**Background**
A supplier to machine builders wants a compact SCARA wafer handling robot. The builders fit it inside their own wafer processing machines, where it takes 200 mm wafers from one station to the next in clean air at atmospheric pressure. Their machine supplies vacuum at 0.8 bar below atmosphere, 24 V, and three drivers for five-phase stepper motors of 0.75 A a phase. About 120 robots are needed a year.

**Goals**
- Carry the buyer's vacuum hand and a wafer, 0.4 kg together. The wafer's middle lies 150 mm from the wrist axis.
- Set a wafer down with its middle 310 mm from the swing axis, moving in a straight line with a constant heading.
- Draw in so far that arm and wafer turn inside a circle of 170 mm radius. No part of the arm may stand over the wafer.
- Swing 120° to either side at 150°/s. Lift 20 mm at 40 mm/s. Go from full reach to fully drawn in within 1 s.
- Return to a taught place within ±0.3 mm.
- Stay at its height when the power fails.

**Constraints**
- Everything below the arm, with its cables, fits on 300 x 210 mm of the machine's deck. The top stays under 320 mm with the lift raised.
- Mass is at most 12 kg, so that one person can lift it in.
- The machine holds it with M5 bolts from below and two 5 mm dowels.
- Works cost is to stay under €5,000.
- The maker is a small precision machine shop. At this volume it can't pay for moulds or casting patterns, and its one fitter has no time to shim or grind parts to fit.

---

**1. What the brief asks of the arm**

The wafer's middle is 150 mm ahead of the wrist, so the wrist must go at least 160 mm out. To turn a 100 mm wafer radius inside 170 mm, it must also come at least 80 mm back behind the swing axis. The load is 4 N, 150 mm from the wrist.

**2. Two equal links, coupled by belts**

A straight slide is the first alternative. With a 60 mm carriage it would end 190 mm out, beyond the turning circle. Separate elbow and wrist motors would need at least four drivers, and the machine has three.

I choose two links of 106 mm whose shoulder, elbow and wrist turn as 1 : -2 : 1. The wrist then moves 2 × 106 × sin(angle) along a straight line and the hand keeps its heading.
- At +65° the wrist is 192 mm out and the wafer's middle is at 342 mm.
- At -28° it is 99.5 mm back. The wafer's far edge is 150.5 mm from the axis, and the elbow end turns at 136 mm.
- Links of 85 mm would give only 154 mm at 65°.

At -28° the wafer clears the elbow collar by 12 mm, and the side of the upper link stays 4 mm outside the wafer's edge. Drawing in further would use up that gap.

**3. Motors on the lifting carriage**

Swing and reach motors ride on the carriage, beside the hub. Motors on the base would need sliding couplings. Riding costs little: about 6.5 kg (estimate) plus the load is 68 N.

Each is a 42 mm stepper with a 7.2:1 gearhead of 0.7 N m, followed by a 28:84 belt. That gives 2.1 N m, or 1.9 N m after losses. At full reach the load has 0.4 × 0.342² = 0.047 kg m², and the arm adds about 0.03 (estimate). Reaching 180°/s in 0.2 s takes 0.077 × 15.7 = 1.2 N m. Steps are counted from sensor edges, which saves encoders and serves the cost aim.

**4. Two shafts, one inside the other**

A crossed roller bearing, 70 x 100 x 13 mm, carries the hub on a fixed column. One such bearing takes tilting in 13 mm of height, where a spaced pair would make the hub taller. Inside it runs the swing shaft, a 7075 tube with 34 mm bore. The stainless reach shaft runs inside that on two 6804 bearings, 116.5 mm apart. The stretched arm's moment of about 3.4 N m loads each with 3.4 / 0.1165 = 29 N.

The 96-tooth shoulder pulley sits on top of the swing shaft and stands still during a reach. A three-armed spider over it joins the reach shaft to the lower link. The link turns round the pulley, and the belt turns the 48-tooth elbow hub backwards at twice the angle. In the upper link, 24 to 48 teeth turn the wrist back.

**5. Joints that need no fitting**

Elbow and wrist each run on two 6801 bearings.
- Elbow: the load's 4 N × 0.25 m and the upper link's weight make about 1.5 N m. Over 30 mm that is 50 N a bearing.
- Wrist: 4 N × 0.15 m over 16 mm is 38 N.

In each pair one outer ring is pressed in, and a wave washer pushes the other away. A nut clamps the inner rings against a sleeve. Length errors go into the spring, so the fitter needs no shims.

**6. Lift**

A motor in line under the screw won't fit. Motor 60, coupling about 20, support 20 and thread 51 mm on the 7 mm floor reach 158 mm, and the lower link passes at 150. So the motor stands beside the 8 x 2 mm ball screw and drives it by a 30:30 belt.

At 50 mm/s the motor turns at 1500 rpm and gives about 0.06 N m. 2π × 0.06 / 0.002 = 188 N, or 150 N after losses, against 68 N. A ball screw can run back under load, so this motor has a power-off brake.

Two 12 mm miniature rails guide the carriage. Even with the whole 68 N taken 150 mm from them, the moment is 10 N m, and one block carries 36 N m.

**7. Lines through a turning arm**

The vacuum tube and two sensor cables go up the reach shaft's 10 mm bore. They are clamped below it and on the spider, untwisted at mid travel. Swing and reach twist them by up to 135 + 46.5 = 181.5° either way, spread over about 170 mm. The tube goes on through the hollow elbow post and wrist shaft. The lift bends a free bow of these lines and the motor cables behind the hub, and a loop of sensor ribbon at the front.

**8. Ends of travel**

Slot sensors give home and limits on lift, swing and reach. Hardened pins stop the swing at ±139° and the reach at -31° and about +67°. A urethane bush in a slot stops the lift.

**Making, at 120 a year**
- Links: milled from solid 6061. Castings would need patterns, and steel would strain the mass limit.
- Carriage, upright and motor plates: milled 6061 plate.
- Base: milled mild steel, nickel plated. Its 7 mm floor holds M5 threads without inserts.
- Column, drum and flange: turned 6061.
- Arm pulleys and elbow hub: turned and hobbed 7075, with zero-gap grooves against backlash.
- Reach shaft, elbow post and wrist shaft: turned 303 stainless, ground on their seats only and relieved between them.
- Lids, flags, brackets and belt flanges: laser-cut sheet, bent where needed.
- Bought: motors, bearings, rails, ball screw, belts, sensors, connectors and fasteners.

**Assembly and service**
1. Fit the lift sensors, board stand and loose lift drive to the base.
2. Build the hub with both shafts and the swing belt, and screw it to the carriage.
3. Add motors, reach belt and sensors. Clamp the lines while the underside is open.
4. Join the carriage to the rails and upright, and lower them onto the base. Screw the drive plate down last; its wide holes let the screw line up with the rails.
5. Fit the switch, amplifier, board and connector panel.
6. Lower the open lower link over the shoulder pulley. Lay in the belt, tighten its idler, then add spider and lid.
7. Build the upper link with its wrist, set it on the elbow hub, and fit belt, deck and lid.

Holes in the base let a key reach the screws that tighten the lift and reach belts. Both arm belts are tightened with a lid off.

**Check against the brief**
- Wafer's middle at 310 mm: met, 342 mm.
- Turning circle of 170 mm: met, 150.5 mm with the wafer.
- Nothing over the wafer: met, 4 mm beside it at the tightest place.
- Swing ±120° and lift 20 mm: met, ±135° and 23 mm.
- Speeds: sized for 180°/s and 50 mm/s. Full reach to drawn in takes 93/150 + 0.2 = 0.82 s. To be tested under load.
- Load of 0.4 kg: met by calculation, 1.2 of 1.9 N m. The elbow's 50 N a bearing, plus belt pull, compares with a static rating of about 1 kN.
- ±0.3 mm: to be tested. Gearhead backlash of 3 arcmin becomes 1 arcmin at the hub, or 0.10 mm at 342 mm. Belt stretch comes on top and must be worked out from the belts' stiffness.
- Height held without power: to be tested. The brake must hold 68 × 0.002 / 2π = 0.022 N m. The other axes are vertical and don't fall.
- Space: met, about 265 x 184 mm, and 287 mm high at the upper buffer.
- Mass of 12 kg: about 9.5 kg, an estimate to be weighed.
- Mounting: met, four M5 threads and two 5 mm dowel holes.
- Supply: met, three motors of 0.75 A a phase and 24 V for sensors and brake. The vacuum line is to be tested for leaks.
- Clean air: to be tested. The arm's joints have no rubbing seals, only narrow gaps such as 0.5 mm over the drum. Below the arm, belts and ball screw run uncovered. The buyer must name a particle class; if the test misses it, they need covers with suction, which aren't in the model yet.
- Cost: not costed, so €5,000 isn't shown. Bought parts must be priced and shop hours added up before release. Three motors, no encoders and no tooling serve it.

Still open:
- A crash at the lift motor's full 300 N, with the arm stretched out to the left, could put 300 × (0.342 + 0.076) = 125 N m on blocks good for 2 × 36; the screw stands 76 mm to the right of the swing axis. Teaching must use low current, but that doesn't cover a crash at work. The wrist suffers too: 300 × 0.15 / 0.016 = 2,800 N on a 6801. A hand mount that gives way first must be designed.
- Lost steps go unseen until the next sensor edge. The buyer must be asked to let the controller check its count at every edge. After a power cut the arm must be drawn in first.
- At the reach stop the wafer clears the elbow collar by only about 7 mm, and the upper link's side reaches the wafer's edge: 150 × cos 31° - 100 - 28.6 = 0 mm. The controller must stop at the limit sensor, at -29°.
- The hand plate passes 3 mm over the lower lid's screw heads, so a hand hung under it must be thin. Its hole pattern is our own. Whether the buyer's hand suits both must be asked; if not, the hand plate has to change.
- The life of the twisted lines is to be tested.

design.py (build123d, millimetres) builds the pieces and their assembly, and ends with product, the parts list, where each made piece names the folder of its shop programs. Its other words: bodies: what moves as one, the first standing still; joins: how the copies of a body hold; joints: a tree, each at 0 in the pose drawn; stops: copies that meet at the end of a range; couples: gears, screws, belts and cables; cables: drawn only; order: each copy with the way it comes from, and how far; show: about six seconds of the product at work; yearly: how many are made in a year; spec: the ratings, loads, sizes and flows of such a product; drives: what moves each axis; tools: tool points with their payload; tolerances: datums, sizes and fits that matter, by piece. Part 1 of 5:

FILE: design.py
"""Compact SCARA wafer handling robot: lift, swing and reach, with belt-coupled elbow and wrist."""
import functools
import math

from build123d import *


def polar(r, angle, at=(0, 0)):
    return (at[0] + r * math.cos(math.radians(angle)), at[1] + r * math.sin(math.radians(angle)))


def circle_of(r, count, start=0, at=(0, 0)):
    return [polar(r, start + 360 * k / count, at) for k in range(count)]


def corners(dx, dy, at=(0, 0)):
    return [(at[0] + sx * dx / 2, at[1] + sy * dy / 2) for sx in (-1, 1) for sy in (-1, 1)]


# ---------------------------------------------------------------- workshop sizes
PITCH = {2: 0.4, 2.5: 0.45, 3: 0.5, 4: 0.7, 5: 0.8}  # ISO coarse threads
CLEAR = {2: 2.4, 2.5: 2.9, 3: 3.4, 4: 4.5, 5: 5.5}  # clearance holes
SPOT = {3: 6.5, 4: 8}  # counterbores for ISO 4762 heads
SINK = {2: 4.6, 3: 6.8}  # countersinks for ISO 10642 heads
PIN, PIN_TIGHT, PIN_SLIP, SLOT_DEEP = 3, 2.98, 3.02, 6  # ISO 2338 dowel, its reamed holes, and the depth of a blind one that slips
FIT, TIGHT, SLIDING = 0.04, 0.016, 0.01  # taken off a pilot's diameter, and off the seat of a pressed ring; added to the seat of a sprung ring
LEAD = 0.5  # lead-in chamfers
RELIEF, RELIEF_W = 0.7, 1.6  # behind the fine threads
# The three arm shafts have ground seats, which the inner rings slip over at every limit of size, and are relieved between them
SHAFT_SLIP, JOINT_SLIP, SLIP_BAND = 0.015, 0.012, 0.004  # taken off the seats of the 6804 and of the 6801, and their tolerance either way
WAIST, WAIST_RAMP, SEAT_OVER = 0.15, 0.6, 1.5  # depth of a relief, length of its ramps, and how far a seat runs past its ring to centre the sleeve
THIN, LIGHT, SHEET, MEDIUM, STOUT, THICK, HEAVY = 0.91, 1.21, 1.52, 1.9, 2.28, 3.04, 4.76  # stock sheet
WASHER_T = {3: 0.5, 4: 0.8}
POST_H, SHORT_POST_H, POST_AF, POST_STUD = 20, 15, 7, 6  # hexagon standoffs M4

# ---------------------------------------------------------------- axes
LINK = 106  # shoulder to elbow, and elbow to wrist
SWING_POSE, SHOULDER_POSE = 1.5, -3.5  # degrees: the folded arm from +x, and the lower link from folded
LIFT_STROKE, SWING_RANGE, SHOULDER_RANGE = 23, 135, (-28, 65)  # what the controller uses; drawn right back, a 200 mm wafer clears the elbow by 12
LIFT_LIMITS, SWING_LIMIT, SHOULDER_LIMITS = (-0.75, LIFT_STROKE + 0.75), SWING_RANGE + 1, (SHOULDER_RANGE[0] - 1, SHOULDER_RANGE[1] + 1)  # from here to the stops a limit sensor is dark
SHOULDER_STOP = SHOULDER_RANGE[0] - 3  # two pins in the lower link meet here, while that wafer still clears by 6
LIFT_RANGE = (-1.5, LIFT_STROKE + 1.5)  # to where the buffer touches

# ---------------------------------------------------------------- belts: pitch, pitch line over the pulley, back, groove depth, half mouth, half floor
GT2 = (2, 0.254, 0.376, 0.75, 0.7, 0.44)
T25 = (2.5, 0.27, 0.33, 0.75, 0.75, 0.48)  # zero-gap grooves: the belt's teeth, 1.5 wide at the root, bear on both flanks
MOTOR_TEETH, DRIVE_TEETH, LIFT_TEETH = 28, 84, 30
SHOULDER_TEETH, ELBOW_TEETH, POST_TEETH, WRIST_TEETH = 96, 48, 24, 48  # 1 : -2 : 1
SWING_BELT, REACH_BELT, LIFT_BELT, ELBOW_BELT, WRIST_BELT = 347.5, 290, 158, 400, 305  # pitch lengths
WIDE, NARROW = 8, 6  # belt widths


def pitch_r(form, teeth):
    return form[0] * teeth / (2 * math.pi)


def tip_r(form, teeth):
    return pitch_r(form, teeth) - form[1]


def belt_path(wheels):
    """Arcs and runs of a belt, anticlockwise round wheels (x, y, r); r is negative on an idler at its back."""
    normals = [math.atan2(b[1] - a[1], b[0] - a[0]) - math.acos((a[2] - b[2]) / math.dist(a[:2], b[:2])) for a, b in zip(wheels, wheels[1:] + wheels[:1])]
    path = []
    for k, (a, b) in enumerate(zip(wheels, wheels[1:] + wheels[:1])):
        wrap = math.copysign(1, a[2]) * (normals[k] - normals[k - 1]) % math.tau
        path.append((a, normals[k - 1], abs(a[2]) * wrap, math.sqrt(math.dist(a[:2], b[:2]) ** 2 - (a[2] - b[2]) ** 2)))
    return path


def taut(wheels, length, slack, tight):
    """The setting between slack and tight at which the belt round wheels(setting) has its length."""
    for _ in range(40):
        mid = (slack + tight) / 2
        slack, tight = (mid, tight) if sum(arc + run for _, _, arc, run in belt_path(wheels(mid))) < length else (slack, mid)
    return mid


def drive_wheels(c):
    return [(0, 0, pitch_r(T25, DRIVE_TEETH)), (c, 0, pitch_r(T25, MOTOR_TEETH))]


IDLER_R, ELBOW_IDLER_X, WRIST_IDLER_X = 8, 62, 48  # two 688 bearings


def elbow_wheels(y):
    return [(0, 0, pitch_r(T25, SHOULDER_TEETH)), (LINK, 0, pitch_r(T25, ELBOW_TEETH)), (ELBOW_IDLER_X, y, -IDLER_R - T25[2])]


def wrist_wheels(y):
    return [(0, 0, pitch_r(T25, POST_TEETH)), (LINK, 0, pitch_r(T25, WRIST_TEETH)), (WRIST_IDLER_X, y, -IDLER_R - T25[2])]


# ---------------------------------------------------------------- base
BASE_X, BASE_L, BASE_W, BASE_T, BASE_CORNER = 4, 220, 170, 10, 2
RIM, FLOOR, POCKET_R = 5, 7, 7
FRONT_LAND, REAR_LAND = (1, 63.5, -64), (-20, 61, 66)  # from x, to x, inner y
HOST_BOLTS = [(-90, -68), (90, -47), (-90, 68), (103, 68)]  # tapped M5: the host's bolts come up through its deck
HOST_PINS = [(-97, -72), (104, -72)]  # 5 H7
SPARE_TAPS = [(-20, -72), (-8, -72), (-76, -22), (-67, -22)]
EARTH, EARTH_DEEP = [(-70, 4.5)], 5  # y, z in the right edge
KEY_HOLE = {3: 5.2, 4: 6.2}  # a driver passes from below to the screws that tighten the lift and reach belts and that clamp the cables

# ---------------------------------------------------------------- lift
UPRIGHT_X, UPRIGHT_Y, UPRIGHT_T, UPRIGHT_TOP = (-17, 59), 73, 12, 100
GUIDE_X, RAIL_X = 21, (-2, 44)
UPRIGHT_SCREWS, UPRIGHT_PINS = [(x, 79) for x in (-9, GUIDE_X, 51)], [(x, 79) for x in (6, 36)]
RAIL_W, RAIL_H, RAIL_L, RAIL_Z, RAIL_PITCH = 12, 8, 78, 61, 25  # miniature rail 12, tapped from below
RAIL_STEP, RAIL_STEP_GAP = 1.5, 12  # height of the rails' ledge and shoulder, and the cutter's way between them
BLOCK_H, BLOCK_W, BLOCK_L, BLOCK_STEEL, BLOCK_Z, BLOCK_HOLES = 13, 27, 45.4, 32.4, 52.5, (20, 20)  # long blocks: 36 N m each against tipping
RAIL_SCREWS = [(x, RAIL_Z + k * RAIL_PITCH) for x in RAIL_X for k in (-1, 0, 1)]
BLOCK_SCREWS = [p for x in RAIL_X for p in corners(*BLOCK_HOLES, (x, BLOCK_Z))]
BUFFER_Z, BUFFER_PIN, BUFFER_SEAT = 61, (8, 30), 7.98  # a hardened dowel, pressed through the back plate
BUFFER = (7.8, 14, 10)  # urethane bush, stretched over the dowel's end
BACK_Y, BACK_T, BACK_TOP, BACK_ARM, BACK_EAR = 51.5, 8.5, 80, (94, 60), -31  # the arm: its end in x, its underside; the end of the ear under the swing belt
BLOCK_SINK = 3.5  # the block screws' heads lie 0.5 under the face on which the carriage seats
LIFT_MOTOR, LIFT_C, LIFT_MOTOR_L = (76, -8), (LIFT_BELT - GT2[0] * LIFT_TEETH) / 2, 60
SCREW_AT = (LIFT_MOTOR[0], LIFT_MOTOR[1] + LIFT_C)
DRIVE_Z, DRIVE_T, DRIVE_X, DRIVE_Y, DRIVE_TAPER = FLOOR + POST_H, 6, (54, 98), (-40, 72), 7
DRIVE_TOP = DRIVE_Z + DRIVE_T
DRIVE_POSTS = [(70, -35), (92, -35), (67, 67), (92, 67)]
DRIVE_FLOAT = 5.5  # wide holes: the drive is screwed down last, when the lowered carriage has drawn the ball screw into line with the rails
SUPPORT_H, SUPPORT_FLANGE, SUPPORT_HOLES = 20, 7, circle_of(14, 4, 45)  # support unit FK6
SCREW_D, SCREW_LEAD, SCREW_THREAD = 8, 2, 51
NUT_Z, NUT_D, NUT_FLANGE, NUT_HOLES = 64, 14, 4, [polar(10.5, a) for a in (30, 150, 210, 330)]  # ball nut 8 x 2
NUT_BLOCK_W, NUT_BLOCK_H, NUT_BLOCK_FRONT = 32, 15, 11
NUT_BLOCK_SCREWS = [(SCREW_AT[0] + dx, 74.5) for dx in (-11, 11)]
LIFT_PULLEY_Z, LIFT_PULLEY = 26, (16, 7, 23, 1, 7)  # hub diameter and length, flange diameter and thickness, face

# ---------------------------------------------------------------- carriage
CAR_Z, CAR_T, CAR_LEFT = 38, 12, -98
CAR_TOP = CAR_Z + CAR_T
CAR_OUTLINE = [(-97, -78), (-76, -78), (-76, -50), (49, -50), (52, -47), (52, BACK_Y), (-44, BACK_Y), (-44, 80), (-62, 98), (CAR_LEFT, 98), (CAR_LEFT, -25), (-103, -38), (-103, -69)]
CAR_BORE, CAR_RECESS, CAR_INSIDE_R = 72, 2, 6
BACK_SCREWS, BACK_PINS = [(x, CAR_Z + CAR_T / 2) for x in (-24, GUIDE_X - 5, GUIDE_X + 5)], [(x, CAR_Z + CAR_T / 2) for x in RAIL_X]  # the screws clear the blocks
MOTOR_SIDE, MOTOR_L, MOTOR_PILOT, MOTOR_HOLES = 42, 62, 22, corners(31, 31)  # 42 mm frame
LIFT_MOTOR_SCREWS = [(LIFT_MOTOR[0] + x, LIFT_MOTOR[1] + y) for x, y in MOTOR_HOLES]
MOTOR_PLATE, MOTOR_PLATE_T, MOTOR_PLATE_HOLES, MOTOR_SLIDE = (44, 64), 5, [(-15, -27), (-15, 27), (15, 27)], 3
SWING_PLATE = [(-22, -22), (-9, -35), (4, -35), (22, -22), (34, 2), (34, 14), (22, 22), (-8, 34), (-22, 34)]
SWING_PLATE_HOLES = [(-3, -28), (27.5, 8), (-15, 27.5)]  # all three standoffs stand outside the belt's loop
MOTOR_PULLEY, MOTOR_PULLEY_Z = (18, 7, 26, 1.2, 10.3), -6  # its top, from the motor's face
SWING_C, REACH_C = taut(drive_wheels, SWING_BELT, 60, 120), taut(drive_wheels, REACH_BELT, 60, 120)
SWING_WAY, REACH_WAY = 140, 180
SWING_MOTOR, REACH_MOTOR = polar(SWING_C, SWING_WAY), polar(REACH_C, REACH_WAY)
SWING_MOTOR_Z, REACH_MOTOR_Z = CAR_TOP + SHORT_POST_H + MOTOR_PLATE_T, CAR_Z
SWING_POSTS, REACH_PLATE_SCREWS = ([(m[0] + x, m[1] + y) for x, y in holes] for m, holes in ((SWING_MOTOR, SWING_PLATE_HOLES), (REACH_MOTOR, MOTOR_PLATE_HOLES)))
SOCKET_AT, SOCKET, SOCKET_SCREWS = (-87.5, -58), (7, 34, 13), [(-95, -62), (-95, -52)]
RIBBON_PLUG, RIBBON_PLUG_Z, SOCKET_LEADS_Z = (3, 30, 6), 6, 11  # the ribbon's plug goes in from the right, between two latches; the sensors' leads go in above it
RIBBON_SLIT, RIBBON_GROOVE = (-76, -69, -42), (14, 26)  # the ribbon goes down round the wing's edge, and back under it in a groove: the slit's sides and end, the groove's length and width
MOTOR_PLUG, MOTOR_PLUG_EAR, MOTOR_PLUG_Y = (22, 15, 6), 11, (31, 71)  # on the left edge
MOTOR_PLUG_SCREWS = [(y + MOTOR_PLUG_EAR, CAR_Z + CAR_T / 2) for y in MOTOR_PLUG_Y]
WIRE_CLIP, WIRE_CLIP_W, WIRE_CLIP_WAIST = (-80, -78), 7, 4  # it clamps the ribbon in that groove
WIRE_CLIP_SCREWS = [(WIRE_CLIP[0], SOCKET_AT[1] + side * 16) for side in (-1, 1)]
WIRE_CLAMP, WIRE_CLAMP_PLATE, WIRE_REBATE = (-58, 43), (15, 12, 2), 4.2  # its screw; its width, its height and its middle over the screw; the rebate behind it holds an index sensor's leads

# ---------------------------------------------------------------- sensors
SENSOR_L, SENSOR_W, SENSOR_T, SENSOR_FORK, SENSOR_HOLES = (-22.5, 17), 10, 7, 17, (-6, 6)
LIMIT_FORK = 11  # the swing's limit sensor, on the third bracket: only the flag's two lobes reach its short fork
INDEX_SENSOR_L, INDEX_SENSOR_HOLES = (SENSOR_L[0], 29), (-9.5, 24)  # the lower hole clears the fork
PLUG = (20, 6.5, 10)
LIFT_PLATE_X, LIFT_PLATE_W, LIFT_PLATE_Y, LIFT_PLATE_TOP = 33, 37, -76, 100
LIFT_FOOT_W, LIFT_FOOT_Y, LIFT_FOOT_SCREWS = 61, (-77, -65), [(7.5, -70.5), (58.5, -70.5)]
BEAM_X, LIFT_SENSORS = 34, [32 + 15 * k for k in range(5)]
LIFT_FLAG_Y, LIFT_FLAG_Z, LIFT_FLAG_SCREWS = (-65.5, -51, -32), (30, 96), [(44, -45), (44, -37)]
# The fourth sensor is the limit: it looks through the window over the whole stroke and is dark beyond both ends.
# Each of the others meets one edge only, from the lowest up at a lift of 2 (home), 17, 8.75 and 14.25, so they tell which end it is.
LIFT_FLAG_WINDOW = [LIFT_SENSORS[3] - lift for lift in LIFT_LIMITS[::-1]]
DECK_Z, DECK_T = CAR_TOP + POST_H, 10
DECK_TOP = DECK_Z + DECK_T
DECK_OUTLINE = [(-95.5, -81), (-60.5, -81), (-60.5, -65), (-70, -53), (-78, -39), (-84, -24), (-101.5, -23), (-105, -71)]
DECK_POSTS = [(-96, -72), (-95.5, -43.5)]
DECK_SPARES = [(-98, -27.5), (-100, -52), (-97, -58), (-90.5, -63), (-87, -75)]
SENSOR_R, BRACKET_WAYS, BRACKET_W, BRACKET_H, BRACKET_FOOT, BRACKET_HOLES = 85.5, (200, 209, 218), 11, 40, 23.5, (9.5, 18.5)
INDEX_WAY, INDEX_SENSORS, INDEX_FOOT, INDEX_H = 234, (-7.5, 7.5), 5, 54
INDEX_WALL = [(0, -13.5), (4.5, -16), (10.6, 5.5), (3.2, 15.7), (0, 13.5)]  # outward from the sensors' face, and along it
INDEX_TOE = [(20, -21), (26.5, -16.3)]
INDEX_SCREWS = [(20.5, -15.7), (13.5, -9.6)]

# ---------------------------------------------------------------- hub
COLUMN_Z, COLUMN_R, COLUMN_LEDGE, COLUMN_ROOM, COLUMN_BORE = CAR_TOP - CAR_RECESS, 45, 100, (37, 66), 27
COLUMN_WINDOW, COLUMN_SCREWS = (70, 16), [polar(41, SWING_WAY + a) for a in (85, 148, 212, 275)]
MAIN_Z, MAIN = 110, (70, 100, 13)  # crossed roller bearing
MAIN_TOP = MAIN_Z + MAIN[2]
SQUEEZE = 0.25  # a seat is this much shallower than the ring that it clamps, which may be 0.1 narrow
CLAMP_R, CLAMP_T, CLAMP_SINK, CLAMP_SCREWS = 39, 7, 3.2, circle_of(31, 8)  # over half the bearing's width
FLANGE_Z, FLANGE_R, FLANGE_RIM, FLANGE_STEP = 105, 67, 2.5, 62
FLANGE_SCREWS, STOP_R, SWING_STOPS = circle_of(54.5, 8, 22.5), 42, (143, -143)
SWING_PIN, DOG_PIN = (10, 6), (8, 4)  # length and depth of the stop pins in the column and in the flange
FLAG_Z, FLAG_R = FLANGE_Z - SHEET, (48, 66.5, 73.5, 77.5)  # bore, rim, dog, limit lobes
FLAG_SECTOR = (-114, BRACKET_WAYS[2] - SWING_LIMIT)  # its first edge passes each index sensor once: it gives home, and the side that the arm is on
LOBE_ARC = 5  # each lobe stays in the limit sensor until 2 degrees past the stop pin
FLAG_LOBES = [(FLAG_SECTOR[1] - LOBE_ARC, FLAG_SECTOR[1]), (BRACKET_WAYS[2] + SWING_LIMIT, BRACKET_WAYS[2] + SWING_LIMIT + LOBE_ARC)]
BEAM_Z = FLAG_Z + SHEET / 2
DRUM_R, DRUM_TOP, DRUM_WEB = 58, 134, (131, 137)
TUBE_R, TUBE_Z, TUBE_FLANGE = (17, 24), (63.5, 164), (33, 4)  # swing shaft
TUBE_SCREWS, PULLEY_SCREWS = circle_of(29, 4, 45), circle_of(20.5, 4)
PULLEY_T, PULLEY_PILOT = 11.5, 8
SHAFT_BEARING, SHAFT_SHOULDER, SHAFT_BORE = (20, 32, 7), 23.8, 10  # 6804
BUSH, BUSH_FLANGE, BUSH_SEAT = (12, 7), (15, 1), 11.95  # a plastic bush lines each mouth of the reach shaft: diameter and length
SHAFT_SPRING = (26.4, 31.6, 0.4, 1.6)  # wave washer: bore, outside, sheet, working height
SWING_PULLEY_Z, SHOULDER_PULLEY_TOP = TUBE_Z[0] - PULLEY_T, TUBE_Z[1] + PULLEY_T
SHOULDER_TEETH_Z = (1, 10)  # down from the pulley's top; the reach flag and a keeper guide the belt at both ends
KEEPER_R, KEEPER_SCREW_R = (25, 40), 29  # pilot and rim
KEEPER_SCREWS, REACH_FLAG_SCREWS = circle_of(KEEPER_SCREW_R, 3), circle_of(KEEPER_SCREW_R, 3, 60)
REACH_Z, REACH_END, REACH_STEP, REACH_SET_Z, REACH_FLAT, REACH_FLAT_L = 20, 17, 44, 35.5, 0.8, 8  # the key reaches the set screw under the carriage
# Two sensors in the lower link read a flag on the shoulder pulley, so they see the reach alone, at any swing: home is dark on one side
# of the fold and clear on the other, and the limit is dark from both ends of the range to the stop pins. The arm is always drawn in first.
HOME_WAYS, HOME_R, HOME_BLOCK_H, HOME_HOLES = (112, 248), 51.5, 13.5, [(0, -9.5), (0, 9.5)]  # home and limit
REACH_DOG_R, REACH_SETTING = 46.5, 3  # slots set the flag by 3 degrees either way
REACH_DOGS = [(HOME_WAYS[0], HOME_WAYS[1] + SHOULDER_LIMITS[0]), (HOME_WAYS[1] + SHOULDER_LIMITS[1], HOME_WAYS[1] + SHOULDER_LIMITS[1] + 2 * LOBE_ARC)]  # from the folded link
HOME_PLUG, HOME_PLUG_AT, HOME_PLUG_IN = (3.2, 5.5, 6), (6.2, 6), 3  # it passes the reach shaft's bore; its place behind the sensor and over its seat, and how deep it sits
SPIDER_Z, SPIDER_T, SPIDER_PILOT, SPIDER_WAYS, SPIDER_SCREWS = 181, 6, 18, (85, 180, 275), circle_of(15, 4, 45)
SPIDER_BOLTS, SPIDER_PINS, SPIDER_WINDOWS = [polar(57, a) for a in SPIDER_WAYS], [polar(51, a) for a in SPIDER_WAYS[::2]], [polar(31, a) for a in (132, -132)]
REACH_PIN, REACH_PIN_R = (10, 5.5), 22.5  # one hangs from the spider and one stands on the shoulder pulley: their length, and how deep they sit
REACH_DOG_PIN = polar(REACH_PIN_R, SPIDER_WAYS[0])
REACH_STOP_PIN = polar(REACH_PIN_R, SWING_POSE + SPIDER_WAYS[0] + SHOULDER_STOP - 2 * math.degrees(math.asin(PIN / 2 / REACH_PIN_R)))
RING_Z, RING_R, RING_WALL, RING_LIP, RING_PILOT, RING_SCREWS = 134.5, 59, 3, 4, 43, [polar(48, a) for a in (0, 145, -145)]

# ---------------------------------------------------------------- links
LOWER_Z, LOWER_TOP, LOWER_R = 150, 196, (70, 30)
LOWER_POCKET, UPPER_POCKET, LINK_FLOOR = (63, 22), (25.5, 24), 4
LID_END, LID_NOTCH = LINK - 4, 17.5
LOWER_LID_SCREWS = [polar(66.5, 150), polar(66.5, 210), (87, 33), (87, -33)]
ELBOW_STOPS, ELBOW_PIN = [polar(27, a, (LINK, 0)) for a in (-28, 28)], (20, 12)  # hardened; their length, and how deep they sit
IDLER_BASES, IDLER_STACK, IDLER_SEAT, IDLER_SHOULDER = (11, 18), 10, 7.98, 10  # elbow's and wrist's; the inner rings slip on and are clamped
IDLER_FOOT, IDLER_SHANK, IDLER_SLOT, IDLER_TRAVEL = (12, 30, 4), 11.5, (0, -18.5), 3  # the shank ends 1 under the bearings
IDLER_SCREWS = [(0, IDLER_SLOT[1] + side * 3.8) for side in (1, -1)]
ELBOW_IDLER, WRIST_IDLER = (ELBOW_IDLER_X, taut(elbow_wheels, ELBOW_BELT, 34, 10)), (WRIST_IDLER_X, taut(wrist_wheels, WRIST_BELT, 21, 8))
ELBOW_BELT_Z = LOWER_Z + LINK_FLOOR + IDLER_BASES[0] + 5
JOINT_BEARING, JOINT_SHOULDER, JOINT_BORE, JOINT_MOUTH = (12, 21, 5), 14.5, 6, 0.8  # 6801
JOINT_SPRING = (17, 20.6, 0.3, 1.2)  # wave washer: bore, outside, sheet, working height
FOOT_Z, FOOT_R, FOOT_TOP, FOOT_SCREWS, GROOVE_W, GROOVE_DEEP = 152.5, 21, 163, circle_of(15.5, 4, 45), 5, 6
HUB_Z, HUB_D, HUB_BEARING_Z, HUB_SCREWS = 164, 32, 194, circle_of(13.25, 4, 45)
HUB_HEAD_BORE = 15.2  # the set screw bears on the hub's thick head, 10.5 above the bearings, which both go in from below
SPACER_HEAD, HUB_END_PLAY = 18, 0.5  # the elbow spacer's head stands over the hub and keeps it, with the upper link, on its post
COLLAR_Z, COLLAR_R, COLLAR_SCREWS = 197, 25, circle_of(20.5, 2)
COLLAR_LOBE, LOBE_Z = (30, 13), 201  # its reach and width, and its underside
BOSS_Z, UPPER_Z, UPPER_TOP, UPPER_R = 205, 213, 260, (29, 27.5)
SET_Z, PHASE_PIN, PHASE_PIN_L = 209.5, (33, 8), 18
WRIST_BELT_Z = UPPER_Z + LINK_FLOOR + IDLER_BASES[1] + 5
ARM_PULLEY_Z, ARM_PULLEY_T, SHAFT_TOP = WRIST_BELT_Z - 4.5, 9, WRIST_BELT_Z + 8.5
FLANGE_SEAT, BELT_FLANGE_D, BELT_FLANGE_SCREWS = 22, 41, circle_of(14.5, 6, 30)  # on the wrist pulley: three screws from below, three from above
KEY, KEY_L, KEY_DEEP, KEY_Z = 2, 6, 1.2, WRIST_BELT_Z - 1  # smaller than DIN 6885 gives for 12 mm, as the shafts are hollow
UPPER_DECK_Z, UPPER_DECK_SCREWS = UPPER_TOP - SHEET - HEAVY, corners(38, 41, (48, 0))
UPPER_LID_SCREWS = [(x, y) for x in (12, LINK - 8.5) for y in (-12.5, 12.5)]
HOUSING_Z, HOUSING_R, HOUSING_D, HOUSING_TOP, HOUSING_SCREWS = 210.5, 26.5, 28, ARM_PULLEY_Z - 3.5, circle_of(19, 3, 60)
WRIST_BEARING_Z = (211, HOUSING_TOP - JOINT_BEARING[2])
HAND_TOP, DISC_Z, DISC_TOP, DISC_R, NECK_R, HAND_SCREWS = 203, 206.8, 210, 24, 16, circle_of(11.5, 4, 45)
HAND, HAND_T, HAND_CORNER = (58, 60), 2, 12
SPIGOT_R, SPIGOT_L, HAND_SINK = 7.5, 1, (6.2, 2.8)  # the wrist shaft centres the plate; width and depth of the recesses that hide the screws' heads
HAND_HOLES, HAND_PINS = [(0, -12), (0, 12), (-22, 22), (22, 22)], [(-10, 25), (10, 25)]  # the hand hangs on four countersunk M3, the first beside the port, and two dowels
HAND_SETTING = 1.6  # slots that turn the hand by half a tooth of the wrist belt either way
HAND_BLOCK, HAND_BLOCK_H, VACUUM_PORT, HAND_BLOCK_SCREWS = (-4, 18, -29, -17.5), 3.5, (7, -20), [(0, -24), (14, -24)]
PORT_D, SEAL, SEAL_GROOVE = 1.6, (4, 1), (4.1, 6.8, 0.75)  # O-ring 4 x 1: it clings to the groove's inner wall, and the hand squeezes it by a quarter
HAND_LIP, NIPPLE_HOLE, NIPPLE_X, NIPPLE_Z = 2, 1.65, 12.5, 1.5
NIPPLE_SHANK, NIPPLE_L, NIPPLE_ROOM = 4, 6, (-22.2, 2.7)  # the barbs lie in a rebate under the block's top: its front and its height
CLIP, CLIP_WAY, CLIP_DEEP, CLIP_SCREW = (20, 29, -13, -7), 26.7, 1.8, [(22.5, -10)]  # the clip squeezes the 2 mm tube by a tenth
WAFER_OUT = 150  # from the wrist to the middle of a wafer on the hand

# ---------------------------------------------------------------- electrics
CABLE_X, CABLE_Y, CABLE_TOP, CABLE_END, CABLE_TOE = 77.5, (-79, -47), 96.5, 125, 67
CABLE_SCREWS, SWITCH_SCREWS = [(70.5, -71), (70.5, -55)], [(-64, 45), (-64, 75)]
SWITCH_Z, SWITCH, SWITCH_PORT_X = 52, (36, 28, 32), 86
STAND_X, STAND_Y, STAND_TOP, STAND_TOE, STAND_SCREWS = 99, (-42, 34), 135, 85.5, [(90.3, -16), (90.3, 15)]
BOARD_AT, BOARD, BOARD_T, BOARD_GAP = (-40, 84.5), (65, 50), 1.6, 7
BOARD_HOLES = [(4, 46), (61, 46), (15, 4), (61, 4)]
SMALL_PLUGS, LARGE_PLUG, PLUG_H = [(17, 42), (28.5, 42)], (5, 25), 20  # wafer, vacuum; signals
SUPPLY_PLUG = (5, 9.5)  # five ways, one of them empty, so that the 24 V lead doesn't fit the signals' header
REACH_PLUG, BRAKE_PLUG = (44, 42), (52, 9)  # six ways and two, so that neither fits another header
AMP_Y, AMP_Z, AMP, AMP_SCREWS = -45, 106.5, (17.5, 60, 22), [(-15, 117), (5, 117)]
FIBRES = [(91, 123.5), (91, 112.5)]
BUNDLE_AT, BUNDLE_D, BUNDLE_TIES = (-16.5, -69), 6.4, (57, 41)  # the lift sensors' wires
LIFT_PLUG = (-13, 62)  # the lift motor's, on the board stand
PANEL_Y, PANEL_END, PANEL_Z, PANEL_SCREWS = (12, 36), 143, (24, 82), [(18, 40), (18, 72)]  # the host plugs in from the rear; the harness stays in front
# x and z on the panel; flange and shell, each across and along; spacing of the jack screws
HOST_AT, HOST = (114, 53), ((9.1, 52.4), (7.2, 35), 46.5)  # half-pitch ribbon (MDR) 50
POWER_AT, POWER = (HOST_AT[0] + 20, 61), ((12.5, 39.2), (9.2, 26.2), 33.3)  # D-sub DA-15; hoods 18 and 16 thick pass each other by 3
WINDOW_PLAY, CONNECTOR_FLANGE, CONNECTOR_BACK = 1.4, 4, 10
INLET_AT, INLET_D = (POWER_AT[0], 31), 8  # bulkhead union M8x0.75 for the vacuum
JACK_SCREWS = [(x, z + side * sizes[2] / 2) for (x, z), sizes in ((HOST_AT, HOST), (POWER_AT, POWER)) for side in (-1, 1)]
EYE_AT, EYE, EYE_SCREWS = (54, 87.5), (10, 5, 25), [(54, 80), (54, 94)]  # the fibres' head on the upright looks up at the wafer on the folded arm
BAND_X, BAND = 103.5, (17, 8.6, 11)  # the sleeve round the black cables: room inside, and length
RIBBON_Y = -60

# ---------------------------------------------------------------- cable clamps
# The two motor cables and the three lines (the vacuum tube between the two reach sensors' cables) lie in a free bow from the floor clamp to the post under the carriage, and bend only there when it lifts.
# The cable guide then leads the lines under the reach pulley. They are clamped at the reach shaft's foot and again on the spider, so they twist over the bore's whole length.
WIRE, TUBE, SENSOR_CABLE, MOTOR_CABLE, LINE_PITCH = 1.27, 2, 2.7, 4.2, 2.5  # diameters, and from line to line
WIRE_GRIP, LINE_GRIP, MOTOR_GRIP, GROOVE_PLAY = 1.15, 2.4, 3.8, 0.2  # each groove is a tenth shallower than its cable, and this much wider
LINE_CLAMP, LINE_CLAMP_SCREWS = (9, 25, 3.6), [(0, -8), (0, 8)]  # along the lines, across them, high
FLOOR_CLAMP_AT, FLOOR_CLAMP, FLOOR_CLAMP_WAYS, FLOOR_CLAMP_SCREWS, FLOOR_SINK = (46.5, -15), (9, 32, 6), (5, -4.4), [(0, -12.5), (0, 12.5)], 3.5  # ways: of the lines and of the motor cables
GUIDE_POST_AT, GUIDE_POST_SINK = (-57, 60), 3.5
CABLE_GUIDE_Z, CABLE_GUIDE_W, CABLE_GUIDE_WAY, CABLE_GUIDE_R = 13.6, 12, 135, 17  # it passes 1.6 under the keeper's screws, and its clamps stop 1.5 over the floor
GUIDE_POST_Z = CABLE_GUIDE_Z + MEDIUM
SPIDER_CLAMP_X = 20

# ---------------------------------------------------------------- modelling helpers
ON = (Align.CENTER, Align.CENTER, Align.MIN)
UNDER = (Align.CENTER, Align.CENTER, Align.MAX)


def top(points, z):
    """Places on a face that looks up; bottom, front, back, left and right likewise. Their z points out of the face."""
    return [Pos(x, y, z) for x, y in points]


def bottom(points, z):
    return [Pos(x, y, z) * Rot(180, 0, 0) for x, y in points]


def front(points, y):
    return [Pos(x, y, z) * Rot(90, 0, 0) for x, z in points]


def back(points, y):
    return [Pos(x, y, z) * Rot(-90, 0, 0) for x, z in points]


def left(points, x):
    return [Pos(x, y, z) * Rot(0, -90, 0) for y, z in points]


def right(points, x):
    return [Pos(x, y, z) * Rot(0, 90, 0) for y, z in points]


def within(frame, places):
    return [frame * place for place in places]


def drill(places, d, depth):
    with Locations(*places):
        Cylinder(d / 2, depth, align=UNDER, mode=Mode.SUBTRACT)


def blind_tap(places, d, depth):
    drill(places, d, depth)
    drill(places, d - PITCH[d], depth + 2 * PITCH[d])


def blind_ream(places, d, depth):
    drill(places, d, depth)
    drill(places, round(d) - 0.2, depth + 0.6)


def dowel_slot(place, other, depth):
    """The second of two dowels sits in a short slot that points to the first."""
    way = (place.inverse() * other).position
    with BuildSketch(Plane(place)) as slot:
        SlotCenterToCenter(1, PIN_SLIP, rotation=math.degrees(math.atan2(way.Y, way.X)))
    extrude(slot.sketch, -depth, mode=Mode.SUBTRACT)


def counterbore(places, d, depth, head):
    drill(places, CLEAR[d], depth)
    drill(places, SPOT[d], head)


def countersink(places, depth, d=3):
    drill(places, CLEAR[d], depth)
    with Locations(*places):
        Cone(CLEAR[d] / 2, SINK[d] / 2, (SINK[d] - CLEAR[d]) / 2, align=UNDER, mode=Mode.SUBTRACT)


def slab(x, y, z, mode=Mode.ADD):
    """A box between the given pairs of coordinates."""
    with Locations((sum(x) / 2, sum(y) / 2, sum(z) / 2)):
        Box(abs(x[1] - x[0]), abs(y[1] - y[0]), abs(z[1] - z[0]), mode=mode)


def chamfered(points):
    """An outline's points; a third number chamfers that corner."""
    out = []
    for a, p, b in zip(points[-1:] + points, points, points[1:] + points[:1]):
        if len(p) == 2:
            out.append(p)
        else:
            out += [tuple(p[i] + (q[i] - p[i]) * p[2] / math.dist(p[:2], q[:2]) for i in (0, 1)) for q in (a, b)]
    return out


def half_section(points):
    """The face to revolve about z, from (r, z) points."""
    return Face(Wire.make_polygon([(r, 0, z) for r, z in chamfered(points)]))


def sector(r, start, end):
    """The face between two ways, out to a radius."""
    first, middle, last = (polar(r, way) for way in (start, (start + end) / 2, end))
    return Face(Wire([Edge.make_line((0, 0), first), Edge.make_three_point_arc(first, middle, last), Edge.make_line(last, (0, 0))]))


def round_about(points):
    """Places whose x points away from the origin."""
    return [Pos(x, y) * Rot(0, 0, math.degrees(math.atan2(y, x))) for x, y in points]


def teardrop(radii):
    """The outline round two circles, LINK apart."""
    lean = math.degrees(math.acos((radii[0] - radii[1]) / LINK))
    with BuildSketch() as outline:
        with BuildLine():
            near = CenterArc((0, 0), radii[0], lean, 360 - 2 * lean)
            far = CenterArc((LINK, 0), radii[1], -lean, 2 * lean)
            Line(near @ 1, far @ 0)
            Line(far @ 1, near @ 0)
        make_face()
    return outline.sketch


def kinks(face):
    """The corners of a face's outline, without the places where its edges run on smoothly."""
    def way(edge, v):
        return edge % (0 if (edge @ 0 - Vector(v)).length < 1e-4 else 1)
    meeting = [(v, [e for e in face.edges() if min((e @ t - Vector(v)).length for t in (0, 1)) < 1e-4]) for v in face.vertices()]
    return [v for v, pair in meeting if len(pair) == 2 and abs(way(pair[0], v).dot(way(pair[1], v))) < 0.999]


def folded(points, t, plane):
    """The section of sheet of thickness t, on the left of points, bent square at an inside radius of t."""
    ways = [(Vector(b) - Vector(a)).normalized() for a, b in zip(points, points[1:])]
    sides = [Vector(-w.Y, w.X) for w in ways]
    other = [Vector(p) + t * shift for p, shift in zip(points, [sides[0], *(a + b for a, b in zip(sides, sides[1:])), sides[-1]])]
    with BuildSketch() as section:
        add(Face(Wire.make_polygon([*map(Vector, points), *other[::-1]])))
        for k in range(1, len(points) - 1):
            turns_left = ways[k - 1].cross(ways[k]).Z > 0
            for corner, outer in ((points[k], turns_left), (other[k], not turns_left)):
                fillet(section.vertices().sort_by_distance(corner)[0], 2 * t if outer else t)
    return plane * section.sketch


def grooves(form, teeth, z):
    """The tooth spaces of a pulley, the first on +x."""
    r, (depth, mouth, floor) = tip_r(form, teeth), form[3:]
    flare = mouth + (mouth - floor) * 0.2 / depth
    space = Face(Wire.make_polygon([(r - depth, -floor, z), (r + 0.2, -flare, z), (r + 0.2, flare, z), (r - depth, floor, z)]))
    return [Rot(0, 0, 360 * k / teeth) * space for k in range(teeth)]


def cut_teeth(form, teeth, z0, z1):
    extrude(grooves(form, teeth, z0), z1 - z0, dir=(0, 0, 1), mode=Mode.SUBTRACT)


# ================================================================ base and lift
FLOOR_CLAMP_PLACE = Pos(*FLOOR_CLAMP_AT, FLOOR) * Rot(0, 0, 90)
GUIDE_CLAMPS = [Pos(*GUIDE_POST_AT), Rot(0, 0, CABLE_GUIDE_WAY) * Pos(CABLE_GUIDE_R, 0)]  # under the post, and at the reach shaft's foot
SPIDER_CLAMPS = [Pos(side * SPIDER_CLAMP_X, 0) for side in (-1, 1)]  # for the cables, and for the tube


def clamp_screws(clamps, face, z):
    """The places of the screws of line clamps, on a top or a bottom face."""
    return [clamp * place for clamp in clamps for place in face(LINE_CLAMP_SCREWS, z)]


def make_base_plate():
    with BuildPart() as base:
        with Locations((BASE_X, 0)):
            Box(BASE_L, BASE_W, BASE_T, align=ON)
        chamfer(base.edges().filter_by(Axis.Z), BASE_CORNER)
        with BuildSketch(Plane.XY.offset(FLOOR)) as pocket:
            with Locations((BASE_X, 0)):
                Rectangle(BASE_L - 2 * RIM, BASE_W - 2 * RIM)
            for x0, x1, y in (FRONT_LAND, REAR_LAND):
                with Locations(((x0 + x1) / 2, y + math.copysign(BASE_W / 4, y))):
                    Rectangle(x1 - x0, BASE_W / 2, mode=Mode.SUBTRACT)
            fillet(pocket.vertices(), POCKET_R - 0.5)
        extrude(amount=BASE_T - FLOOR, mode=Mode.SUBTRACT)
        drill(top(HOST_BOLTS, FLOOR), 5, FLOOR)
        drill(top(LIFT_MOTOR_SCREWS, FLOOR) + clamp_screws(GUIDE_CLAMPS, top, FLOOR), KEY_HOLE[3], FLOOR)
        drill(top(REACH_PLATE_SCREWS, FLOOR), KEY_HOLE[4], FLOOR)
        drill(top(HOST_PINS, FLOOR), 5.02, FLOOR)
        drill(top(SPARE_TAPS + DRIVE_POSTS, FLOOR), 4, FLOOR)
        drill(top(CABLE_SCREWS + STAND_SCREWS, FLOOR), 3, FLOOR)
        drill(top(LIFT_FOOT_SCREWS, BASE_T), 3, BASE_T)
        drill(top(UPRIGHT_PINS, BASE_T), PIN_TIGHT, BASE_T)
        counterbore(bottom(UPRIGHT_SCREWS, 0), 4, BASE_T, 4.5)
        counterbore(within(FLOOR_CLAMP_PLACE, bottom(FLOOR_CLAMP_SCREWS, -FLOOR)), 3, FLOOR, FLOOR_SINK)
        blind_tap(right(EARTH, BASE_X + BASE_L / 2), 3, EARTH_DEEP)
    return base.part


def make_upright():  # origin: under the rails' seat
    high, ledge = UPRIGHT_TOP - BASE_T, RAIL_Z - RAIL_L / 2 - BASE_T
    with BuildPart() as upright:
        slab(UPRIGHT_X, (0, UPRIGHT_T), (0, high))
        slab(UPRIGHT_X, (-RAIL_STEP, 0), (0, ledge))  # both rails stand on it
        slab((RAIL_X[0] + RAIL_W / 2, RAIL_X[1] - RAIL_W / 2 - 1), (-RAIL_STEP, 0), (ledge + RAIL_STEP_GAP, high))  # shoulder for the master rail
        with BuildSketch(Plane.XZ):  # its ends stop the lift
            with Locations((GUIDE_X, BUFFER_Z + sum(LIFT_RANGE) / 2 - BASE_T)):
                RectangleRounded(BUFFER[1] + 2, LIFT_RANGE[1] - LIFT_RANGE[0] + BUFFER[1], 4)
        extrude(amount=UPRIGHT_T, both=True, mode=Mode.SUBTRACT)
        drill(back([(x, z - BASE_T) for x, z in BACK_SCREWS[1:]], UPRIGHT_T), SPOT[4], UPRIGHT_T + RAIL_STEP)  # the carriage's screws pass here
        blind_tap(back([(x, z - BASE_T) for x, z in EYE_SCREWS], UPRIGHT_T), 3, 6.5)
        counterbore(back([(x, z - BASE_T) for x, z in RAIL_SCREWS], UPRIGHT_T), 4, UPRIGHT_T, 4.5)
        blind_tap(bottom([(x, y - UPRIGHT_Y) for x, y in UPRIGHT_SCREWS], 0), 4, 8.5)
        first, second = bottom([(x, y - UPRIGHT_Y) for x, y in UPRIGHT_PINS], 0)
        blind_ream([first], PIN_SLIP, SLOT_DEEP)
        dowel_slot(second, first, SLOT_DEEP)
    return upright.part


def make_drive_plate():
    (x0, x1), (y0, y1) = DRIVE_X, DRIVE_Y
    with BuildPart() as plate:
        with BuildSketch() as outline:  # its rear tapers, to pass the right rail's block
            Polygon((x0, y0), (x1, y0), (x1, y1), (x0 + DRIVE_TAPER, y1), (x0, (y0 + y1) / 2), align=None)
            chamfer([v for v in outline.vertices() if v.Y in DRIVE_Y], 2)
        extrude(amount=DRIVE_T)
        with BuildSketch():  # the motor slides to tighten its belt
            with Locations(LIFT_MOTOR):
                SlotCenterToCenter(2, MOTOR_PILOT + 0.4, rotation=90)
                with Locations(*MOTOR_HOLES):
                    SlotCenterToCenter(2, CLEAR[3] + 0.1, rotation=90)
            with Locations(SCREW_AT):
                Circle(9)
        extrude(amount=DRIVE_T, mode=Mode.SUBTRACT)
        drill(within(Pos(*SCREW_AT), top(SUPPORT_HOLES, DRIVE_T)), 3, DRIVE_T)
        drill(top(DRIVE_POSTS, DRIVE_T), DRIVE_FLOAT, DRIVE_T)
    return plate.part


def make_nut_block():  # origin: on the screw's axis, on the nut's flange
    high, rear = NUT_BLOCK_H, BACK_Y - SCREW_AT[1]
    with BuildPart() as block:
        slab((-NUT_BLOCK_W / 2, NUT_BLOCK_W / 2), (-NUT_BLOCK_FRONT, rear), (0, high))
        chamfer(block.edges().filter_by(Axis.Z).group_by(Axis.Y)[0], 2)
        drill(top([(0, 0)], high), NUT_D + 0.5, high)
        blind_tap(bottom(NUT_HOLES, 0), 3, 5)
        blind_tap(back([(x - SCREW_AT[0], z - NUT_Z) for x, z in NUT_BLOCK_SCREWS], rear), 4, 9.5)
    return block.part


def make_back_plate():  # origin: under its front face
    high = BACK_TOP - CAR_Z

    def own(points):
        return [(x, z - CAR_Z) for x, z in points]
    with BuildPart() as plate:
        with BuildSketch(Plane.XZ) as outline:
            Polygon((BACK_EAR, 0), (UPRIGHT_X[1], 0), (UPRIGHT_X[1], BACK_ARM[1] - CAR_Z), (BACK_ARM[0], BACK_ARM[1] - CAR_Z), (BACK_ARM[0], high), (UPRIGHT_X[0], high),
                    (UPRIGHT_X[0], CAR_T), (BACK_EAR, CAR_T), align=None)
            fillet([outline.vertices().sort_by_distance(corner)[0] for corner in ((UPRIGHT_X[1], BACK_ARM[1] - CAR_Z), (UPRIGHT_X[0], CAR_T))], CAR_INSIDE_R)
        extrude(amount=-BACK_T)
        counterbore(front(own(BLOCK_SCREWS), 0), 3, BACK_T, BLOCK_SINK)
        counterbore(back(own(BACK_SCREWS + NUT_BLOCK_SCREWS), BACK_T), 4, BACK_T, 4.2)
        first, second = back(own(BACK_PINS), BACK_T)
        drill([first], PIN_SLIP, BACK_T)
        dowel_slot(second, first, BACK_T)
        drill(back(own([(GUIDE_X, BUFFER_Z)]), BACK_T), BUFFER_SEAT, BACK_T)
    return plate.part


# ================================================================ carriage
INDEX = Rot(0, 0, INDEX_WAY) * Pos(SENSOR_R, 0)
BRACKETS = [Rot(0, 0, way) * Pos(SENSOR_R, 0) for way in BRACKET_WAYS]

def make_carriage_plate():
    def own(points):
        return [(x, z - CAR_Z) for x, z in points]
    (wing, slit, slit_end), edge = RIBBON_SLIT, CAR_OUTLINE[2][1]
    with BuildPart() as plate:
        with BuildSketch() as outline:
            Polygon(*CAR_OUTLINE, align=None)
            fillet([outline.vertices().sort_by_distance(CAR_OUTLINE[k])[0] for k in (6, 10)], CAR_INSIDE_R)
            with Locations((REACH_MOTOR[0] - MOTOR_SIDE / 2, 0)):  # notch for the reach motor
                RectangleRounded(2 * MOTOR_SIDE + MOTOR_SLIDE + 2, MOTOR_SIDE + 2, 3.5, mode=Mode.SUBTRACT)
            with Locations(SWING_MOTOR):  # room for the swing motor's pulley
                Circle(14, mode=Mode.SUBTRACT)
            with Locations(((wing + slit) / 2, edge)):
                SlotOverall(2 * (slit_end - edge), slit - wing, rotation=90, mode=Mode.SUBTRACT)
            Circle(CAR_BORE / 2, mode=Mode.SUBTRACT)
        extrude(amount=CAR_T)
        with BuildSketch():
            with Locations((slit - 1, SOCKET_AT[1])):
                RectangleRounded(RIBBON_GROOVE[0] + slit - 1 - wing, RIBBON_GROOVE[1], 3.5, align=(Align.MAX, Align.CENTER))
        extrude(amount=WIRE_GRIP, mode=Mode.SUBTRACT)
        with BuildSketch(Plane.XY.offset(CAR_T)):
            with Locations((WIRE_CLAMP[0], edge + WIRE_GRIP)):
                RectangleRounded(2 * (WIRE_CLAMP[0] - wing), 2 * CAR_INSIDE_R, 3.5, align=(Align.CENTER, Align.MAX))
        extrude(amount=-WIRE_REBATE, mode=Mode.SUBTRACT)
        drill(top([(0, 0)], CAR_T), 2 * COLUMN_R, CAR_RECESS)
        counterbore(clamp_screws(GUIDE_CLAMPS[:1], top, CAR_T), 3, CAR_T, GUIDE_POST_SINK)
        drill(bottom(COLUMN_SCREWS, 0), CLEAR[4], CAR_T)
        drill(top(DECK_POSTS + SWING_POSTS + REACH_PLATE_SCREWS, CAR_T), 4, CAR_T)
        blind_tap(top(LIFT_FLAG_SCREWS + SOCKET_SCREWS, CAR_T), 3, 6)
        blind_tap(bottom(WIRE_CLIP_SCREWS, 0) + left(own(MOTOR_PLUG_SCREWS), CAR_LEFT), 3, 6)
        blind_tap(back(own(BACK_SCREWS), BACK_Y), 4, 10)
        blind_ream(back(own(BACK_PINS), BACK_Y), PIN_TIGHT, 5)
        blind_tap(front(own([WIRE_CLAMP]), edge), 3, 6)
    return plate.part


def motor_plate(outline, holes, way):  # origin: on the motor's face
    with BuildPart() as plate:
        with BuildSketch():
            Polygon(*outline, align=None)
            with Locations(*holes):  # the plate slides along its belt to tighten it
                SlotCenterToCenter(MOTOR_SLIDE, CLEAR[4], rotation=way, mode=Mode.SUBTRACT)
        extrude(amount=-MOTOR_PLATE_T)
        drill(top([(0, 0)], 0), MOTOR_PILOT + 0.1, MOTOR_PLATE_T)
        countersink(bottom(MOTOR_HOLES, -MOTOR_PLATE_T), MOTOR_PLATE_T)
    return plate.part


def make_motor_plate():
    x, y = (size / 2 for size in MOTOR_PLATE)
    return motor_plate(chamfered([(-x, -y, 2), (x, -y, 2), (x, y, 2), (-x, y, 2)]), MOTOR_PLATE_HOLES, REACH_WAY)


def make_swing_motor_plate():
    return motor_plate(SWING_PLATE, SWING_PLATE_HOLES, SWING_WAY)


def make_sensor_deck():
    with BuildPart() as deck:
        with BuildSketch():
            Polygon(*DECK_OUTLINE, align=None)
        extrude(amount=DECK_T)
        counterbore(top(DECK_POSTS, DECK_T), 4, DECK_T, 4.5)
        feet = [frame * place for frame in BRACKETS for place in top([(x, 0) for x in BRACKET_HOLES], DECK_T)]
        drill(feet + within(INDEX, top(INDEX_SCREWS, DECK_T)), 3, DECK_T)
        drill(top(DECK_SPARES, DECK_T), 3, DECK_T)
    return deck.part


INDEX_HOLES = [(y, BEAM_Z + dz - DECK_TOP) for y in INDEX_SENSORS for dz in INDEX_SENSOR_HOLES]


def make_index_block():  # origin: at the foot of the sensors' face
    with BuildPart() as block:
        with BuildSketch():
            Polygon(*INDEX_WALL[:2], *INDEX_TOE, *INDEX_WALL[3:], align=None)
        extrude(amount=INDEX_FOOT)
        with BuildSketch():
            Polygon(*INDEX_WALL, align=None)
        extrude(amount=INDEX_H)
        drill(top(INDEX_SCREWS, INDEX_FOOT), CLEAR[3], INDEX_FOOT)
        drill(left(INDEX_HOLES, 0), 3, max(x for x, _ in INDEX_WALL))
    return block.part


def make_sensor_bracket():  # origin: at the foot of the sensor's face
    with BuildPart() as bracket:
        extrude(folded([(0, BRACKET_H), (0, 0), (BRACKET_FOOT, 0)], SHEET, Plane.XZ), BRACKET_W / 2, both=True)
        drill(top([(x, 0) for x in BRACKET_HOLES], SHEET), CLEAR[3], SHEET)
        with BuildSketch(Plane.YZ):
            with Locations(*[(0, BEAM_Z + dz - DECK_TOP) for dz in SENSOR_HOLES]):
                SlotOverall(6, CLEAR[3], rotation=90)
        extrude(amount=SHEET, mode=Mode.SUBTRACT)
    return bracket.part


def make_home_block():
    with BuildPart() as block:
        Box(8, 27, HOME_BLOCK_H, align=UNDER)
        chamfer(block.edges().filter_by(Axis.Z), 1)
        drill(top(HOME_HOLES, 0), CLEAR[3], HOME_BLOCK_H)
    return block.part


def make_lift_flag():  # origin: on the carriage's top, in the middle of the blade
    nose, edge, heel = LIFT_FLAG_Y
    with BuildPart() as flag:
        extrude(folded([(-LIGHT / 2, 14), (-LIGHT / 2, 0), (15, 0)], LIGHT, Plane.XZ.offset(-heel)), heel - edge - 2, dir=(0, -1, 0))
        with BuildSketch(Plane.YZ):
            low, high = (z - CAR_TOP for z in LIFT_FLAG_Z)
            Polygon((nose, low), (edge, low), (edge, 4), (edge + 2, 4), (edge + 2, 14), (edge, 18), (edge, high), (nose, high), align=None)
            with Locations((nose, sum(LIFT_FLAG_WINDOW) / 2 - CAR_TOP)):
                Rectangle(16, LIFT_FLAG_WINDOW[1] - LIFT_FLAG_WINDOW[0], mode=Mode.SUBTRACT)
        extrude(amount=LIGHT / 2, both=True)
        drill(top([(x - BEAM_X, y) for x, y in LIFT_FLAG_SCREWS], LIGHT), CLEAR[3], LIGHT)
    return flag.part


def make_lift_sensor_plate():  # origin: on the base's top
    with BuildPart() as plate:
        section = folded([(LIFT_PLATE_Y, LIFT_PLATE_TOP - BASE_T), (LIFT_PLATE_Y, 0), (LIFT_FOOT_Y[1], 0)], SHEET, Plane.YZ.offset(LIFT_PLATE_X))
        extrude(section, LIFT_PLATE_W / 2, both=True)
        with BuildSketch():  # the foot's ears, with a relief at each end of the bend
            with Locations((LIFT_PLATE_X, sum(LIFT_FOOT_Y) / 2)):
                Rectangle(LIFT_FOOT_W, LIFT_FOOT_Y[1] - LIFT_FOOT_Y[0])
            with Locations((LIFT_PLATE_X, LIFT_PLATE_Y)):
                Rectangle(LIFT_PLATE_W + 3.2, 8, mode=Mode.SUBTRACT)
        extrude(amount=SHEET)
        drill(top(LIFT_FOOT_SCREWS, SHEET), CLEAR[3], SHEET)
        with BuildSketch(Plane.XZ.offset(-LIFT_PLATE_Y)):
            with Locations(*[(BEAM_X + dx, z + 1 - BASE_T) for z in LIFT_SENSORS for dx in SENSOR_HOLES]):
                SlotOverall(7.5, CLEAR[3], rotation=90)
        extrude(amount=-SHEET, mode=Mode.SUBTRACT)
    return plate.part


def make_wire_clip():  # origin: under the carriage's front edge
    holes = [(0, y - WIRE_CLIP[1]) for _, y in WIRE_CLIP_SCREWS]
    with BuildPart() as clip:
        extrude(folded([(-2 - LIGHT, 8.5), (-2 - LIGHT, -LIGHT), (holes[1][1] + 4, -LIGHT)], LIGHT, Plane.YZ), WIRE_CLIP_W / 2, both=True)
        with BuildSketch():  # room for the ribbon's loop
            with Locations((WIRE_CLIP_W / 2 - WIRE_CLIP_WAIST, SOCKET_AT[1] - WIRE_CLIP[1])):
                RectangleRounded(WIRE_CLIP_W, RIBBON_GROOVE[1], 1, align=(Align.MAX, Align.CENTER))
        extrude(amount=-LIGHT, mode=Mode.SUBTRACT)
        drill(top(holes, 0), CLEAR[3], LIGHT)
    return clip.part


def make_wire_clamp():  # origin: on its screw
    wide, high, middle = WIRE_CLAMP_PLATE
    with BuildPart() as clamp:
        with BuildSketch():
            with Locations((0, middle)):
                RectangleRounded(wide, high, 1)
            Circle(CLEAR[3] / 2, mode=Mode.SUBTRACT)
        extrude(amount=LIGHT)
    return clamp.part


# ================================================================ cable clamps: the cables run along x, in grooves that open on z = 0
def groove(y, wide, deep):
    slab((-LINE_CLAMP[0], LINE_CLAMP[0]), (y - wide / 2, y + wide / 2), (0, deep), Mode.SUBTRACT)


def line_grooves(y):
    groove(y, 2 * LINE_PITCH, CLIP_DEEP)
    for side in (-1, 1):
        groove(y + side * LINE_PITCH, SENSOR_CABLE + GROOVE_PLAY, LINE_GRIP)


def make_line_clamp():
    with BuildPart() as clamp:
        Box(*LINE_CLAMP, align=ON)
        line_grooves(0)
        countersink(top(LINE_CLAMP_SCREWS, LINE_CLAMP[2]), LINE_CLAMP[2])
    return clamp.part


def make_floor_clamp():
    with BuildPart() as clamp:
        Box(*FLOOR_CLAMP, align=ON)
        line_grooves(FLOOR_CLAMP_WAYS[0])
        groove(FLOOR_CLAMP_WAYS[1], 2 * MOTOR_CABLE + GROOVE_PLAY, MOTOR_GRIP)
        drill(bottom(FLOOR_CLAMP_SCREWS, 0), 3, FLOOR_CLAMP[2])
    return clamp.part


def make_guide_post():  # the cable guide presses both motor cables into its foot
    high = CAR_Z - GUIDE_POST_Z
    with BuildPart() as post:
        Box(*LINE_CLAMP[:2], high, align=ON)
        groove(0, 2 * MOTOR_CABLE + GROOVE_PLAY, MOTOR_GRIP)
        blind_tap(bottom(LINE_CLAMP_SCREWS, 0) + top(LINE_CLAMP_SCREWS, high), 3, 8.5)
    return post.part


def make_cable_guide():  # origin: on the hub's axis. It shields the lines from the keeper's screws
    foot, root = GUIDE_CLAMPS[1].position, clamp_screws(GUIDE_CLAMPS, top, 0)[0].position
    with BuildPart() as guide:
        with BuildSketch() as outline:
            with Locations(*GUIDE_CLAMPS):
                Rectangle(CABLE_GUIDE_W + 1, LINE_CLAMP[1] + 4)
            SlotCenterPoint((foot + root) / 2, root, CABLE_GUIDE_W)
            fillet(kinks(outline.face()), 2)
        extrude(amount=MEDIUM)
        drill(clamp_screws(GUIDE_CLAMPS[:1], top, MEDIUM), CLEAR[3], MEDIUM)
        drill(clamp_screws(GUIDE_CLAMPS[1:], top, MEDIUM), 3, MEDIUM)
    return guide.part


# ================================================================ hub
def heights(points, z0):
    """A section given at the product's heights, about an origin at z0."""
    return [(p[0], p[1] - z0, *p[2:]) for p in points]


def heights_from(levels, z0):
    return [z - z0 for z in levels]


COLUMN = heights([(COLUMN_ROOM[0], COLUMN_Z, LEAD), (COLUMN_R - 2 * FIT, COLUMN_Z, LEAD), (COLUMN_R - 2 * FIT, COLUMN_LEDGE, LEAD), (38.5, COLUMN_LEDGE), (38.5, MAIN_Z), (MAIN[0] / 2, MAIN_Z),
                  (MAIN[0] / 2, MAIN_TOP - SQUEEZE, LEAD), (COLUMN_BORE, MAIN_TOP - SQUEEZE, LEAD), (COLUMN_BORE, COLUMN_ROOM[1] + 6), (33, COLUMN_ROOM[1]), COLUMN_ROOM], COLUMN_Z)


def make_hub_column():
    with BuildPart() as column:
        revolve(half_section(COLUMN), Axis.Z)
        with Locations(Rot(0, 0, SWING_WAY) * Pos(COLUMN_R, 0)):  # window for the swing belt
            Box(2 * COLUMN_R, *COLUMN_WINDOW, align=ON, mode=Mode.SUBTRACT)
        blind_tap(bottom(COLUMN_SCREWS, 0), 4, 8)
        blind_tap(top(CLAMP_SCREWS, MAIN_TOP - SQUEEZE - COLUMN_Z), 3, 7)
        blind_ream(top([polar(STOP_R, a) for a in SWING_STOPS], COLUMN_LEDGE - COLUMN_Z), PIN_TIGHT, SWING_PIN[1])
    return column.part


CLAMP_RING = [(COLUMN_BORE - 2, -2, 0.3), (COLUMN_BORE - 2 * FIT, -2, LEAD), (COLUMN_BORE - 2 * FIT, 0), (CLAMP_R, 0, 0.3), (CLAMP_R, CLAMP_T, LEAD), (COLUMN_BORE - 2, CLAMP_T, LEAD)]


def make_clamp_ring():
    with BuildPart() as ring:
        revolve(half_section(CLAMP_RING), Axis.Z)
        counterbore(top(CLAMP_SCREWS, CLAMP_T), 3, CLAMP_T, CLAMP_SINK)
    return ring.part


HUB_FLANGE = heights([(39, FLANGE_Z), (FLANGE_R, FLANGE_Z, 0.3), (FLANGE_R, FLANGE_Z + FLANGE_RIM, LEAD), (FLANGE_STEP, FLANGE_Z + FLANGE_RIM), (FLANGE_STEP, MAIN_Z, LEAD),
                      (45, MAIN_Z), (45, MAIN_Z - 0.6), (39, MAIN_Z - 0.6)], FLANGE_Z)


def make_hub_flange():
    with BuildPart() as flange:
        revolve(half_section(HUB_FLANGE), Axis.Z)
        drill(bottom(FLANGE_SCREWS, 0), CLEAR[3], MAIN_Z - FLANGE_Z)
        drill(bottom([(STOP_R, 0)], 0), PIN_TIGHT, MAIN_Z - FLANGE_Z)
    return flange.part


def make_swing_flag():
    bore, rim, dog, lobe = FLAG_R
    with BuildPart() as flag:
        with BuildSketch():
            Circle(rim)
            add([sector(dog, *FLAG_SECTOR), *(sector(lobe, *ways) for ways in FLAG_LOBES)])
            Circle(bore, mode=Mode.SUBTRACT)
        extrude(amount=SHEET)
        drill(top(FLANGE_SCREWS, SHEET), CLEAR[3], SHEET)
    return flag.part


DRUM_Z = MAIN_Z + SQUEEZE
